**Kick-off: rod clevis for 32 mm air cylinders**

Machine builders who buy our 32 mm bore cylinders need a clevis to join the piston rod to a lever, flap or slide. It must carry push and pull while the driven part swings in one plane. We expect to sell 20,000 a year as a cheap accessory, so cost matters a great deal.

**What it mates with**
- Piston rod: M10x1.25 right hand, 22 mm of thread, with a thin jam nut 5 mm high.
- Lever eye: 10 mm wide, 10 mm bore, outer radius up to 18 mm. The lever is no wider than its eye.
- ISO 8140 connection: 10 mm cross pin, its axis 40 mm from the threaded end.

**Targets**
- Air at up to 10 bar, with a factor of at least 3 on yield in both directions.
- Swing of at least 75 degrees each way.
- Length adjustable over at least 4 mm, in steps of 1 mm or less.
- Pin play in the clevis no more than 0.2 mm across and 2.5 mm endways when new.
- The pin stays in under a 250 N sideways push, yet comes out with ordinary hand tools while the clevis is on the rod.
- Room: 32 mm along the pin, including its float; 20 mm across the clevis at right angles to the pin; 13 mm beyond the pin axis.
- Mass no more than 85 g, because it rides on a fast rod.

**Duty and surroundings**
Several strokes a minute through every shift, indoors, sometimes damp, -20 to 80 °C. Grease is available at fitting and at service. It mustn't rust on the shelf.

**Making it**
Our own bar-turning shop will make it, in batches between other sizes. There is no money for forging or casting dies, and hand work must stay short.

# The design

**What the cylinder asks of the joint**

A 32 mm piston at 10 bar gives π/4 × 32² × 1.0 MPa = 804 N, and I take that in both directions. Along the pin I design for 300 N, a little above the 250 N asked. These are small loads for a 10 mm steel pin, so wear, play and a reliable lock on the rod will decide more than strength.

The connection fixes the pin's nominal diameter, its 40 mm distance from the threaded end and the eye's width. What remains is the body around them, the way the pin is kept, and the split of those 40 mm between thread and slot.

**One solid fork from square bar**

A strap bent into a U is light, but needs a threaded boss welded on, and its two holes must still line up afterwards. That is bending tooling and hand work we don't have. A forged blank needs dies and would still have to be tapped, slotted and reamed. I choose a solid fork cut from bar. It wastes steel: 18 × 18 × 51.5 mm of bar weighs 131 g, and about 53 g of it is left. At 20,000 a year, in batches, I accept that.

Round bar of 18 mm would turn more easily, but it fails at the ears. With a 10.2 mm slot, each ear is a segment that narrows outwards, and beyond 7.5 mm from the axis it is narrower than the 10 mm hole. The hole would break out of the ear's sides. Square bar keeps metal all round the hole and gives the spanner its flats.

For the bar size I compare three squares. A 20 mm square adds about 55 mm² of section over the 32 mm of the ears, or 14 g on a fast rod, and uses up all the room across the clevis. A 16 mm square leaves ears of 2.9 mm and raises the pressure in the holes by about a third, just where wear matters. So it is 18 mm, with ears of (18 - 10.2)/2 = 3.9 mm. The long corners are turned to 23.5 mm diameter, which takes off the sharp edges and leaves flats about 15 mm wide.

**Sharing 40 mm between thread and eye**

An eye of 18 mm radius has to clear the slot floor. I put the floor 20.5 mm from the pin axis, which leaves 2.5 mm of clearance and 19.5 mm for the thread. With the jam nut at the end of its travel, 22 - 5 = 17 mm of rod enters the fork, so the tip stops 2.5 mm short of the floor.

The thread runs right through. A blind thread would give the rod a stop, but would shorten the engagement and trap plating liquid. The price is that a rod fitted without its nut can stand 2.5 mm into the slot. The 10 mm thread lies just inside the 10.2 mm slot, so the slot also clears away whatever depth the drill and tap need beyond 19.5 mm.

The shank is 16 mm in diameter and 12 mm long, with 3 mm of wall outside the thread. Its end face, between an 11 mm countersink and a 0.5 mm edge chamfer, is the nut's seat. A 45 degree cone with a 1 mm radius at its foot leads to the square.

**Keeping the pin**

A headed pin saves one retaining ring, but a 14 mm head means turning from bar with about twice the section of 10 mm bar. It also comes out one way only. I use a plain pin with a DIN 471 10 x 1 circlip at each end. Both rings are bought, and removing either one frees the pin.

The rings have a free bore of 9.3 mm. The groove floor is 9.54 mm, so they grip it, and the shoulder is 0.2 mm high. At 300 N it carries 300 / (π/4 × (9.94² - 9.54²)) = 49 MPa. The cross holes are countersunk by only 0.2 mm outside, so that a ring bears on the ear close to the pin and is hardly bent.

The grooves are 1.5 mm wide, where the standard needs 1.1 mm, so that a stock blade cuts each in one plunge. This costs end float. The rings' inner faces stand 20 mm apart when they rest on the outer groove walls, against 18 mm over the ears, so the pin floats 2 mm in all. At either end of that float one groove enters its ear by 0.5 mm. The shear planes, 5.1 mm from the middle, still see the full pin.

**Steel, fits and zinc**

Fork and pin are free-cutting steel 11SMnPb30, because both are shaped wholly by cutting. Drawn bar of it yields at about 375 MPa. Both get 8 microns of zinc against damp, and the fits must leave room for it. Drawn 10 h9 bar could plate up to 10.016 mm and bind, so the pin is skimmed to 9.94 mm and finishes at 9.956 mm. The holes are nominally 10 mm. I have them reamed to 10.03 mm, so that they finish at 10.014 mm, within H9. Typical play is then 0.06 mm.

**Through the shop**

The fork's shank, cone, corners, thread and dome are turned in one chucking, so they share one axis. It is then parted off at the ear end. The parted face is no wider than the slot, which removes it. The slot is milled with the fork upright. It is open on three sides, so a 10 mm end mill leaves a flat floor and square inside corners. Its edges on the two flats get a 0.3 mm chamfer.

The cross holes come last, drilled and reamed through both ears in one pass, with a tongue in the slot to back the upper ear. The fork is tumbled, which is all the deburring the holes' inner mouths get. The pin is grooved, sized, chamfered and parted in one set-up. It isn't tumbled, because the rings need sharp groove edges.

For assembly, one ring goes on the pin, the pin goes through both ears, and the second ring goes on. The customer takes one ring off to fit the eye, greases the pin and closes it again.

**Check against the memo**

- **Strength: met for the air load.**
  - Pin shear is 804 / (2 × 77.6 mm²) = 5 MPa.
  - Pin bending, taken as a point load over 14.1 mm between ear centres, is 804 × 14.1 / 4 / 96.4 mm³ = 29 MPa.
  - The ears beside the holes have about 58 mm² together, so 14 MPa.
  - The shank carries 804 / 122.5 mm² = 7 MPa.
  - The thread, with 10 mm engaged and half its cylinder counted, sees 804 / (π × 10 × 10 / 2) = 5 MPa in shear.
  - All are far below a third of yield, 125 MPa. The load reverses at every stroke, but even 29 MPa tripled for a notch is 87 MPa, against a fatigue limit of about 0.4 × 460 = 184 MPa. Tightening the jam nut adds its own load to the shank, so that stress must be worked out before its torque is set by test.
- **Swing: met.** A lever no wider than its eye clears the floor by 20.5 - 18 = 2.5 mm at 90 degrees each way; 75 are asked.
- **Adjustment: met.** With 10 mm of full thread kept, there is 17 - 10.5 = 6.5 mm, less the rod's tip chamfer, for the 4 mm asked. Half turns give steps of 0.625 mm, within 1 mm.
- **Play: met.** The widest fit of H9 and h11 is 0.126 mm across, of 0.2 mm allowed, and the end float is 2 mm, of 2.5 mm. Thin rings and h11 bar add up to 0.23 mm, which leaves 0.27 mm for the groove spacing.
- **Sideways push: to be tested.** The groove sees only 49 MPa at 300 N, and the pushed ear bends at the slot floor with 300 × 20.5 / 43 mm³ = 143 MPa, below yield, but the ring's own hold isn't worked out and must be before release.
- **Pin removal: met**, with circlip pliers, from either side.
- **Room: met.** The 27 mm pin and its float sweep 29 mm (limit 32), the fork is 18 mm across (20), and it reaches 11.5 mm beyond the pin axis (13).
- **Mass: met**, at about 70 g of the 85 g allowed.
- **Rust and temperature: to be tested.** The blackened rings are less protected than the zinc; if they rust, stainless ones must replace them.
- **Wear: to be tested.** With the pin at the end of its float, the shorter contact carries 402 / (3.4 × 9.94) = 12 MPa. There is no bush or grease hole, so the zinc on the pin and in the holes will wear first.
- **Cost: not costed.** Steel, machine time, plating and rings must be priced before release, and the hand work timed.

One more limit goes to the customer: the joint takes no misalignment, and a skewed eye puts the load on one ear.

design.py (build123d, millimetres) builds the pieces and their assembly, and ends with product, the parts list, where each made piece names the folder of its shop programs. Its other words: bodies: what moves as one, the first standing still; joins: how the copies of a body hold; joints: a tree, each at 0 in the pose drawn; stops: copies that meet at the end of a range; order: each copy with the way it comes from, and how far; show: about six seconds of the product at work; part_of: the larger machine; yearly: how many are made in a year; spec: the ratings, loads, sizes and flows of such a product.

FILE: design.py
import math

from build123d import *


# Fork: lengths run from the shank's end face
LENGTH = 51.5
SQUARE = 18  # bright drawn bar, takes a spanner
CORNER_D = 23.5  # over the turned corners
DOME_R = 18  # one dome over both ear tips
SHANK_D = 16
SHANK_L = 12
SHANK_CHAMFER = 0.5
CONE_ANGLE = 45  # from shank to square, against the axis
SHOULDER_R = 1
THREAD_D = 10  # M10x1.25-6H, for the piston rod of ISO 15552 size 32
THREAD_PITCH = 1.25
COUNTERSINK_D = 11
PIN_AT = 40  # ISO 8140
THROAT = 20.5  # pin axis to slot floor
SLOT_W = 10.2  # ISO 8140 gap, for an eye 10 wide
RIM_CHAMFER = 0.3
HOLE_D = 10  # H9 once plated, for the ISO 8140 pin
HOLE_CHAMFER = 0.2  # leads the pin in, and is small so that the rings bear close to the pin
FLOOR_AT = PIN_AT - THROAT
DOME_AT = LENGTH - math.sqrt(DOME_R**2 - (SLOT_W / 2) ** 2)  # its centre
CORNER_FROM = SHANK_L + (CORNER_D - SHANK_D) / 2 / math.tan(math.radians(CONE_ANGLE))
CORNER_TO = DOME_AT + math.sqrt(DOME_R**2 - (CORNER_D / 2) ** 2)

# Circlip DIN 471 10 x 1
EXTERNAL_CIRCLIP_T = 1  # ring thickness
EXTERNAL_CIRCLIP_LUG = 3.3  # height of the lugs, across the ring
EXTERNAL_CIRCLIP_B = 1.8  # ring's width opposite the gap
EXTERNAL_CIRCLIP_HOLE = 1.5  # plier holes
EXTERNAL_CIRCLIP_WIDE = 3.0  # width of a lug, along the ring
EXTERNAL_CIRCLIP_GROOVE = 9.6  # groove diameter, upper limit
EXTERNAL_CIRCLIP_GAP = 2.4  # gap between the lugs, fitted

# Pin
UNDERSIZE = 0.06  # off pin and grooves alike, so that the shoulders keep the 0.2 of DIN 471
PIN_D = HOLE_D - UNDERSIZE  # 10 h11 once plated
PIN_L = 27
PIN_CHAMFER = 0.5
GROOVE_SPAN = 19  # between the grooves
GROOVE_W = 1.5  # wider than the 1.1 of DIN 471; the outer wall carries the ring
GROOVE_AT = (GROOVE_SPAN + GROOVE_W) / 2  # from the pin's middle
GROOVE_D = EXTERNAL_CIRCLIP_GROOVE - UNDERSIZE  # 9.6 h10 once plated

ZINC_UM = 8
THRUST = 804  # newtons: a 32 mm piston at 10 bar
PIN_PUSH = 300  # newtons along the pin

# Places
AXIS_Z = SQUARE / 2
RING_AT = GROOVE_AT + GROOVE_W / 2 - EXTERNAL_CIRCLIP_T  # its inner face; the other lies on the groove's outer wall
FLOAT = RING_AT - SQUARE / 2  # each way, until a ring meets an ear
PIN_X = -0.5
LEFT_RING_TURN = -112
RIGHT_RING_TURN = -10


def make_fork():
    with BuildPart() as fork:
        with BuildSketch(Plane.XZ) as half:
            with BuildLine():
                Polyline((SLOT_W / 2, LENGTH), (0, LENGTH), (0, 0), (SHANK_D / 2, 0), (SHANK_D / 2, SHANK_L),
                         (CORNER_D / 2, CORNER_FROM), (CORNER_D / 2, CORNER_TO))
                RadiusArc((SLOT_W / 2, LENGTH), (CORNER_D / 2, CORNER_TO), DOME_R)
            make_face()
            fillet(half.vertices().sort_by_distance((SHANK_D / 2, SHANK_L, 0))[0], SHOULDER_R)
            chamfer(half.vertices().sort_by_distance((SHANK_D / 2, 0, 0))[0], SHANK_CHAMFER)
        revolve(axis=Axis.Z)
        with BuildSketch():  # the bar's four flats
            Rectangle(SQUARE, SQUARE)
        extrude(amount=LENGTH, mode=Mode.INTERSECT)
        with BuildSketch(Plane.XY.offset(FLOOR_AT)):  # slot
            Rectangle(SLOT_W, CORNER_D)
        extrude(amount=LENGTH, mode=Mode.SUBTRACT)
        flats = fork.faces().filter_by(Axis.Y)
        rim = flats.edges().filter_by(GeomType.LINE).filter_by_position(Axis.X, -SLOT_W / 2, SLOT_W / 2)
        chamfer(rim, RIM_CHAMFER)
        with Locations(Plane.YX):  # rod thread, from the shank's end
            CounterSinkHole(THREAD_D / 2, COUNTERSINK_D / 2, counter_sink_angle=90)
        with Locations([Plane((side * SQUARE / 2, 0, PIN_AT), z_dir=(side, 0, 0)) for side in (-1, 1)]):  # both ears
            CounterSinkHole(HOLE_D / 2, HOLE_D / 2 + HOLE_CHAMFER, depth=SQUARE / 2, counter_sink_angle=90)
    return fork.part


def make_pin():
    with BuildPart() as pin:
        with BuildSketch(Plane.XZ) as half:
            Rectangle(PIN_D / 2, PIN_L, align=(Align.MIN, Align.CENTER))
            chamfer(half.vertices().group_by(Axis.X)[-1], PIN_CHAMFER)
            with Locations((GROOVE_D / 2, -GROOVE_AT), (GROOVE_D / 2, GROOVE_AT)):
                Rectangle(PIN_D, GROOVE_W, align=(Align.MIN, Align.CENTER), mode=Mode.SUBTRACT)
        revolve(axis=Axis.Z)
    return pin.part


def make_external_circlip_ring():
    inner = GROOVE_D / 2  # it sits on the groove's floor
    across = EXTERNAL_CIRCLIP_GAP / 2 + EXTERNAL_CIRCLIP_WIDE / 2  # from the middle to a plier hole
    with BuildPart() as ring:
        with BuildSketch() as flat:
            with Locations((0, 0.2 * EXTERNAL_CIRCLIP_B)):
                Circle(inner + 0.8 * EXTERNAL_CIRCLIP_B)  # off centre: the ring thins towards its lugs
            with Locations((-across, -0.6 * inner), (across, -0.6 * inner)):
                Rectangle(EXTERNAL_CIRCLIP_WIDE, inner + EXTERNAL_CIRCLIP_LUG, align=(Align.CENTER, Align.MAX))
            Circle(inner + EXTERNAL_CIRCLIP_LUG, mode=Mode.INTERSECT)
            Circle(inner, mode=Mode.SUBTRACT)
            Rectangle(EXTERNAL_CIRCLIP_GAP, inner + 2 * EXTERNAL_CIRCLIP_LUG, align=(Align.CENTER, Align.MAX), mode=Mode.SUBTRACT)
            fillet(flat.vertices(), 0.15 * EXTERNAL_CIRCLIP_B)
            down = math.sqrt((inner + EXTERNAL_CIRCLIP_LUG - EXTERNAL_CIRCLIP_HOLE) ** 2 - across**2)
            with Locations((-across, -down), (across, -down)):
                Circle(EXTERNAL_CIRCLIP_HOLE / 2, mode=Mode.SUBTRACT)  # for the pliers
        extrude(amount=EXTERNAL_CIRCLIP_T)
    return ring.part


if __name__ == "__main__":
    circlip = make_external_circlip_ring()
    on_pin = Location((PIN_X, 0, AXIS_Z), (0, 90, 0))
    assembly = Compound(children=[
        Location((0, PIN_AT, AXIS_Z), (90, 0, 0)) * make_fork(),  # Fork-1
        on_pin * make_pin(),  # Pin-1
        on_pin * Location((0, 0, -RING_AT - EXTERNAL_CIRCLIP_T), 90 + LEFT_RING_TURN) * circlip,  # Circlip-1
        on_pin * Location((0, 0, RING_AT), 90 + RIGHT_RING_TURN) * circlip,  # Circlip-2
    ])

product = {
    "name": "Rod clevis M10x1.25 for a 32 mm bore air cylinder",
    "yearly": 20000,
    "part_of": "pneumatic cylinder",
    "pieces": {
        "Fork": {"folder": "fork", "material": "free-cutting steel 11SMnPb30", "finish": "zinc steel",
                 "threads": [{"male": False, "d": THREAD_D, "pitch": THREAD_PITCH,
                              "from": [0, 0, 0], "to": [0, 0, FLOOR_AT]}]},
        "Pin": {"folder": "pin", "material": "free-cutting steel 11SMnPb30", "finish": "zinc steel"},
        "Circlip": {"bought": "shaft circlip DIN 471 10 x 1, groove 9.6 x 1.1", "material": "spring steel",
                    "finish": "blackened spring steel", "grams": 0.43},
    },
    "bodies": {"fork": ["Fork-1"], "pin": ["Pin-1", "Circlip-1", "Circlip-2"]},
    "joins": [["Circlip-1", "Pin-1", "snap"], ["Circlip-2", "Pin-1", "snap"]],
    # The pin turns all round; the eye that swings on it, the rod and its jam nut belong to the machine.
    "joints": [{"name": "pivot", "type": "turn-slide", "on": "fork", "moves": "pin", "at": [0, 0, AXIS_Z],
                "axis": [1, 0, 0], "range": [-FLOAT - PIN_X, FLOAT - PIN_X]}],
    "stops": [{"joint": "pivot.slide", "at": -FLOAT - PIN_X, "between": ["Circlip-2", "Fork-1"]},
              {"joint": "pivot.slide", "at": FLOAT - PIN_X, "between": ["Circlip-1", "Fork-1"]}],
    "order": [
        {"put": ["Fork-1"]},
        {"group": "pin with ring", "steps": [{"put": ["Pin-1"]},
                                             {"put": ["Circlip-1"], "from": [-1, 0, 0], "travel": 10}]},
        {"put": ["@pin with ring"], "from": [-1, 0, 0], "travel": PIN_L},
        {"put": ["Circlip-2"], "from": [1, 0, 0], "travel": 10},
    ],
    "show": [
        {"move": {"pivot.turn": 180}, "seconds": 1.5},
        {"move": {"pivot.slide": FLOAT - PIN_X}, "seconds": 0.7},
        {"move": {"pivot.turn": -90}, "seconds": 2},
        {"move": {"pivot.slide": -FLOAT - PIN_X}, "seconds": 0.8},
        {"move": {"pivot.turn": 0, "pivot.slide": 0}, "seconds": 1},
    ],
    "spec": {
        "size": [PIN_L, LENGTH, SQUARE],
        "grams": 70,
        "mates": [["Fork-1", "rod end M10x1.25"]],
        "loads": [{"on": "Pin-1", "newtons": THRUST, "way": [0, -1, 0], "at": [0, 0, AXIS_Z]},
                  {"on": "Pin-1", "newtons": THRUST, "way": [0, 1, 0], "at": [0, 0, AXIS_Z]},
                  {"on": "Pin-1", "newtons": PIN_PUSH, "way": [1, 0, 0], "at": [PIN_X - PIN_L / 2, 0, AXIS_Z]}],
    },
}
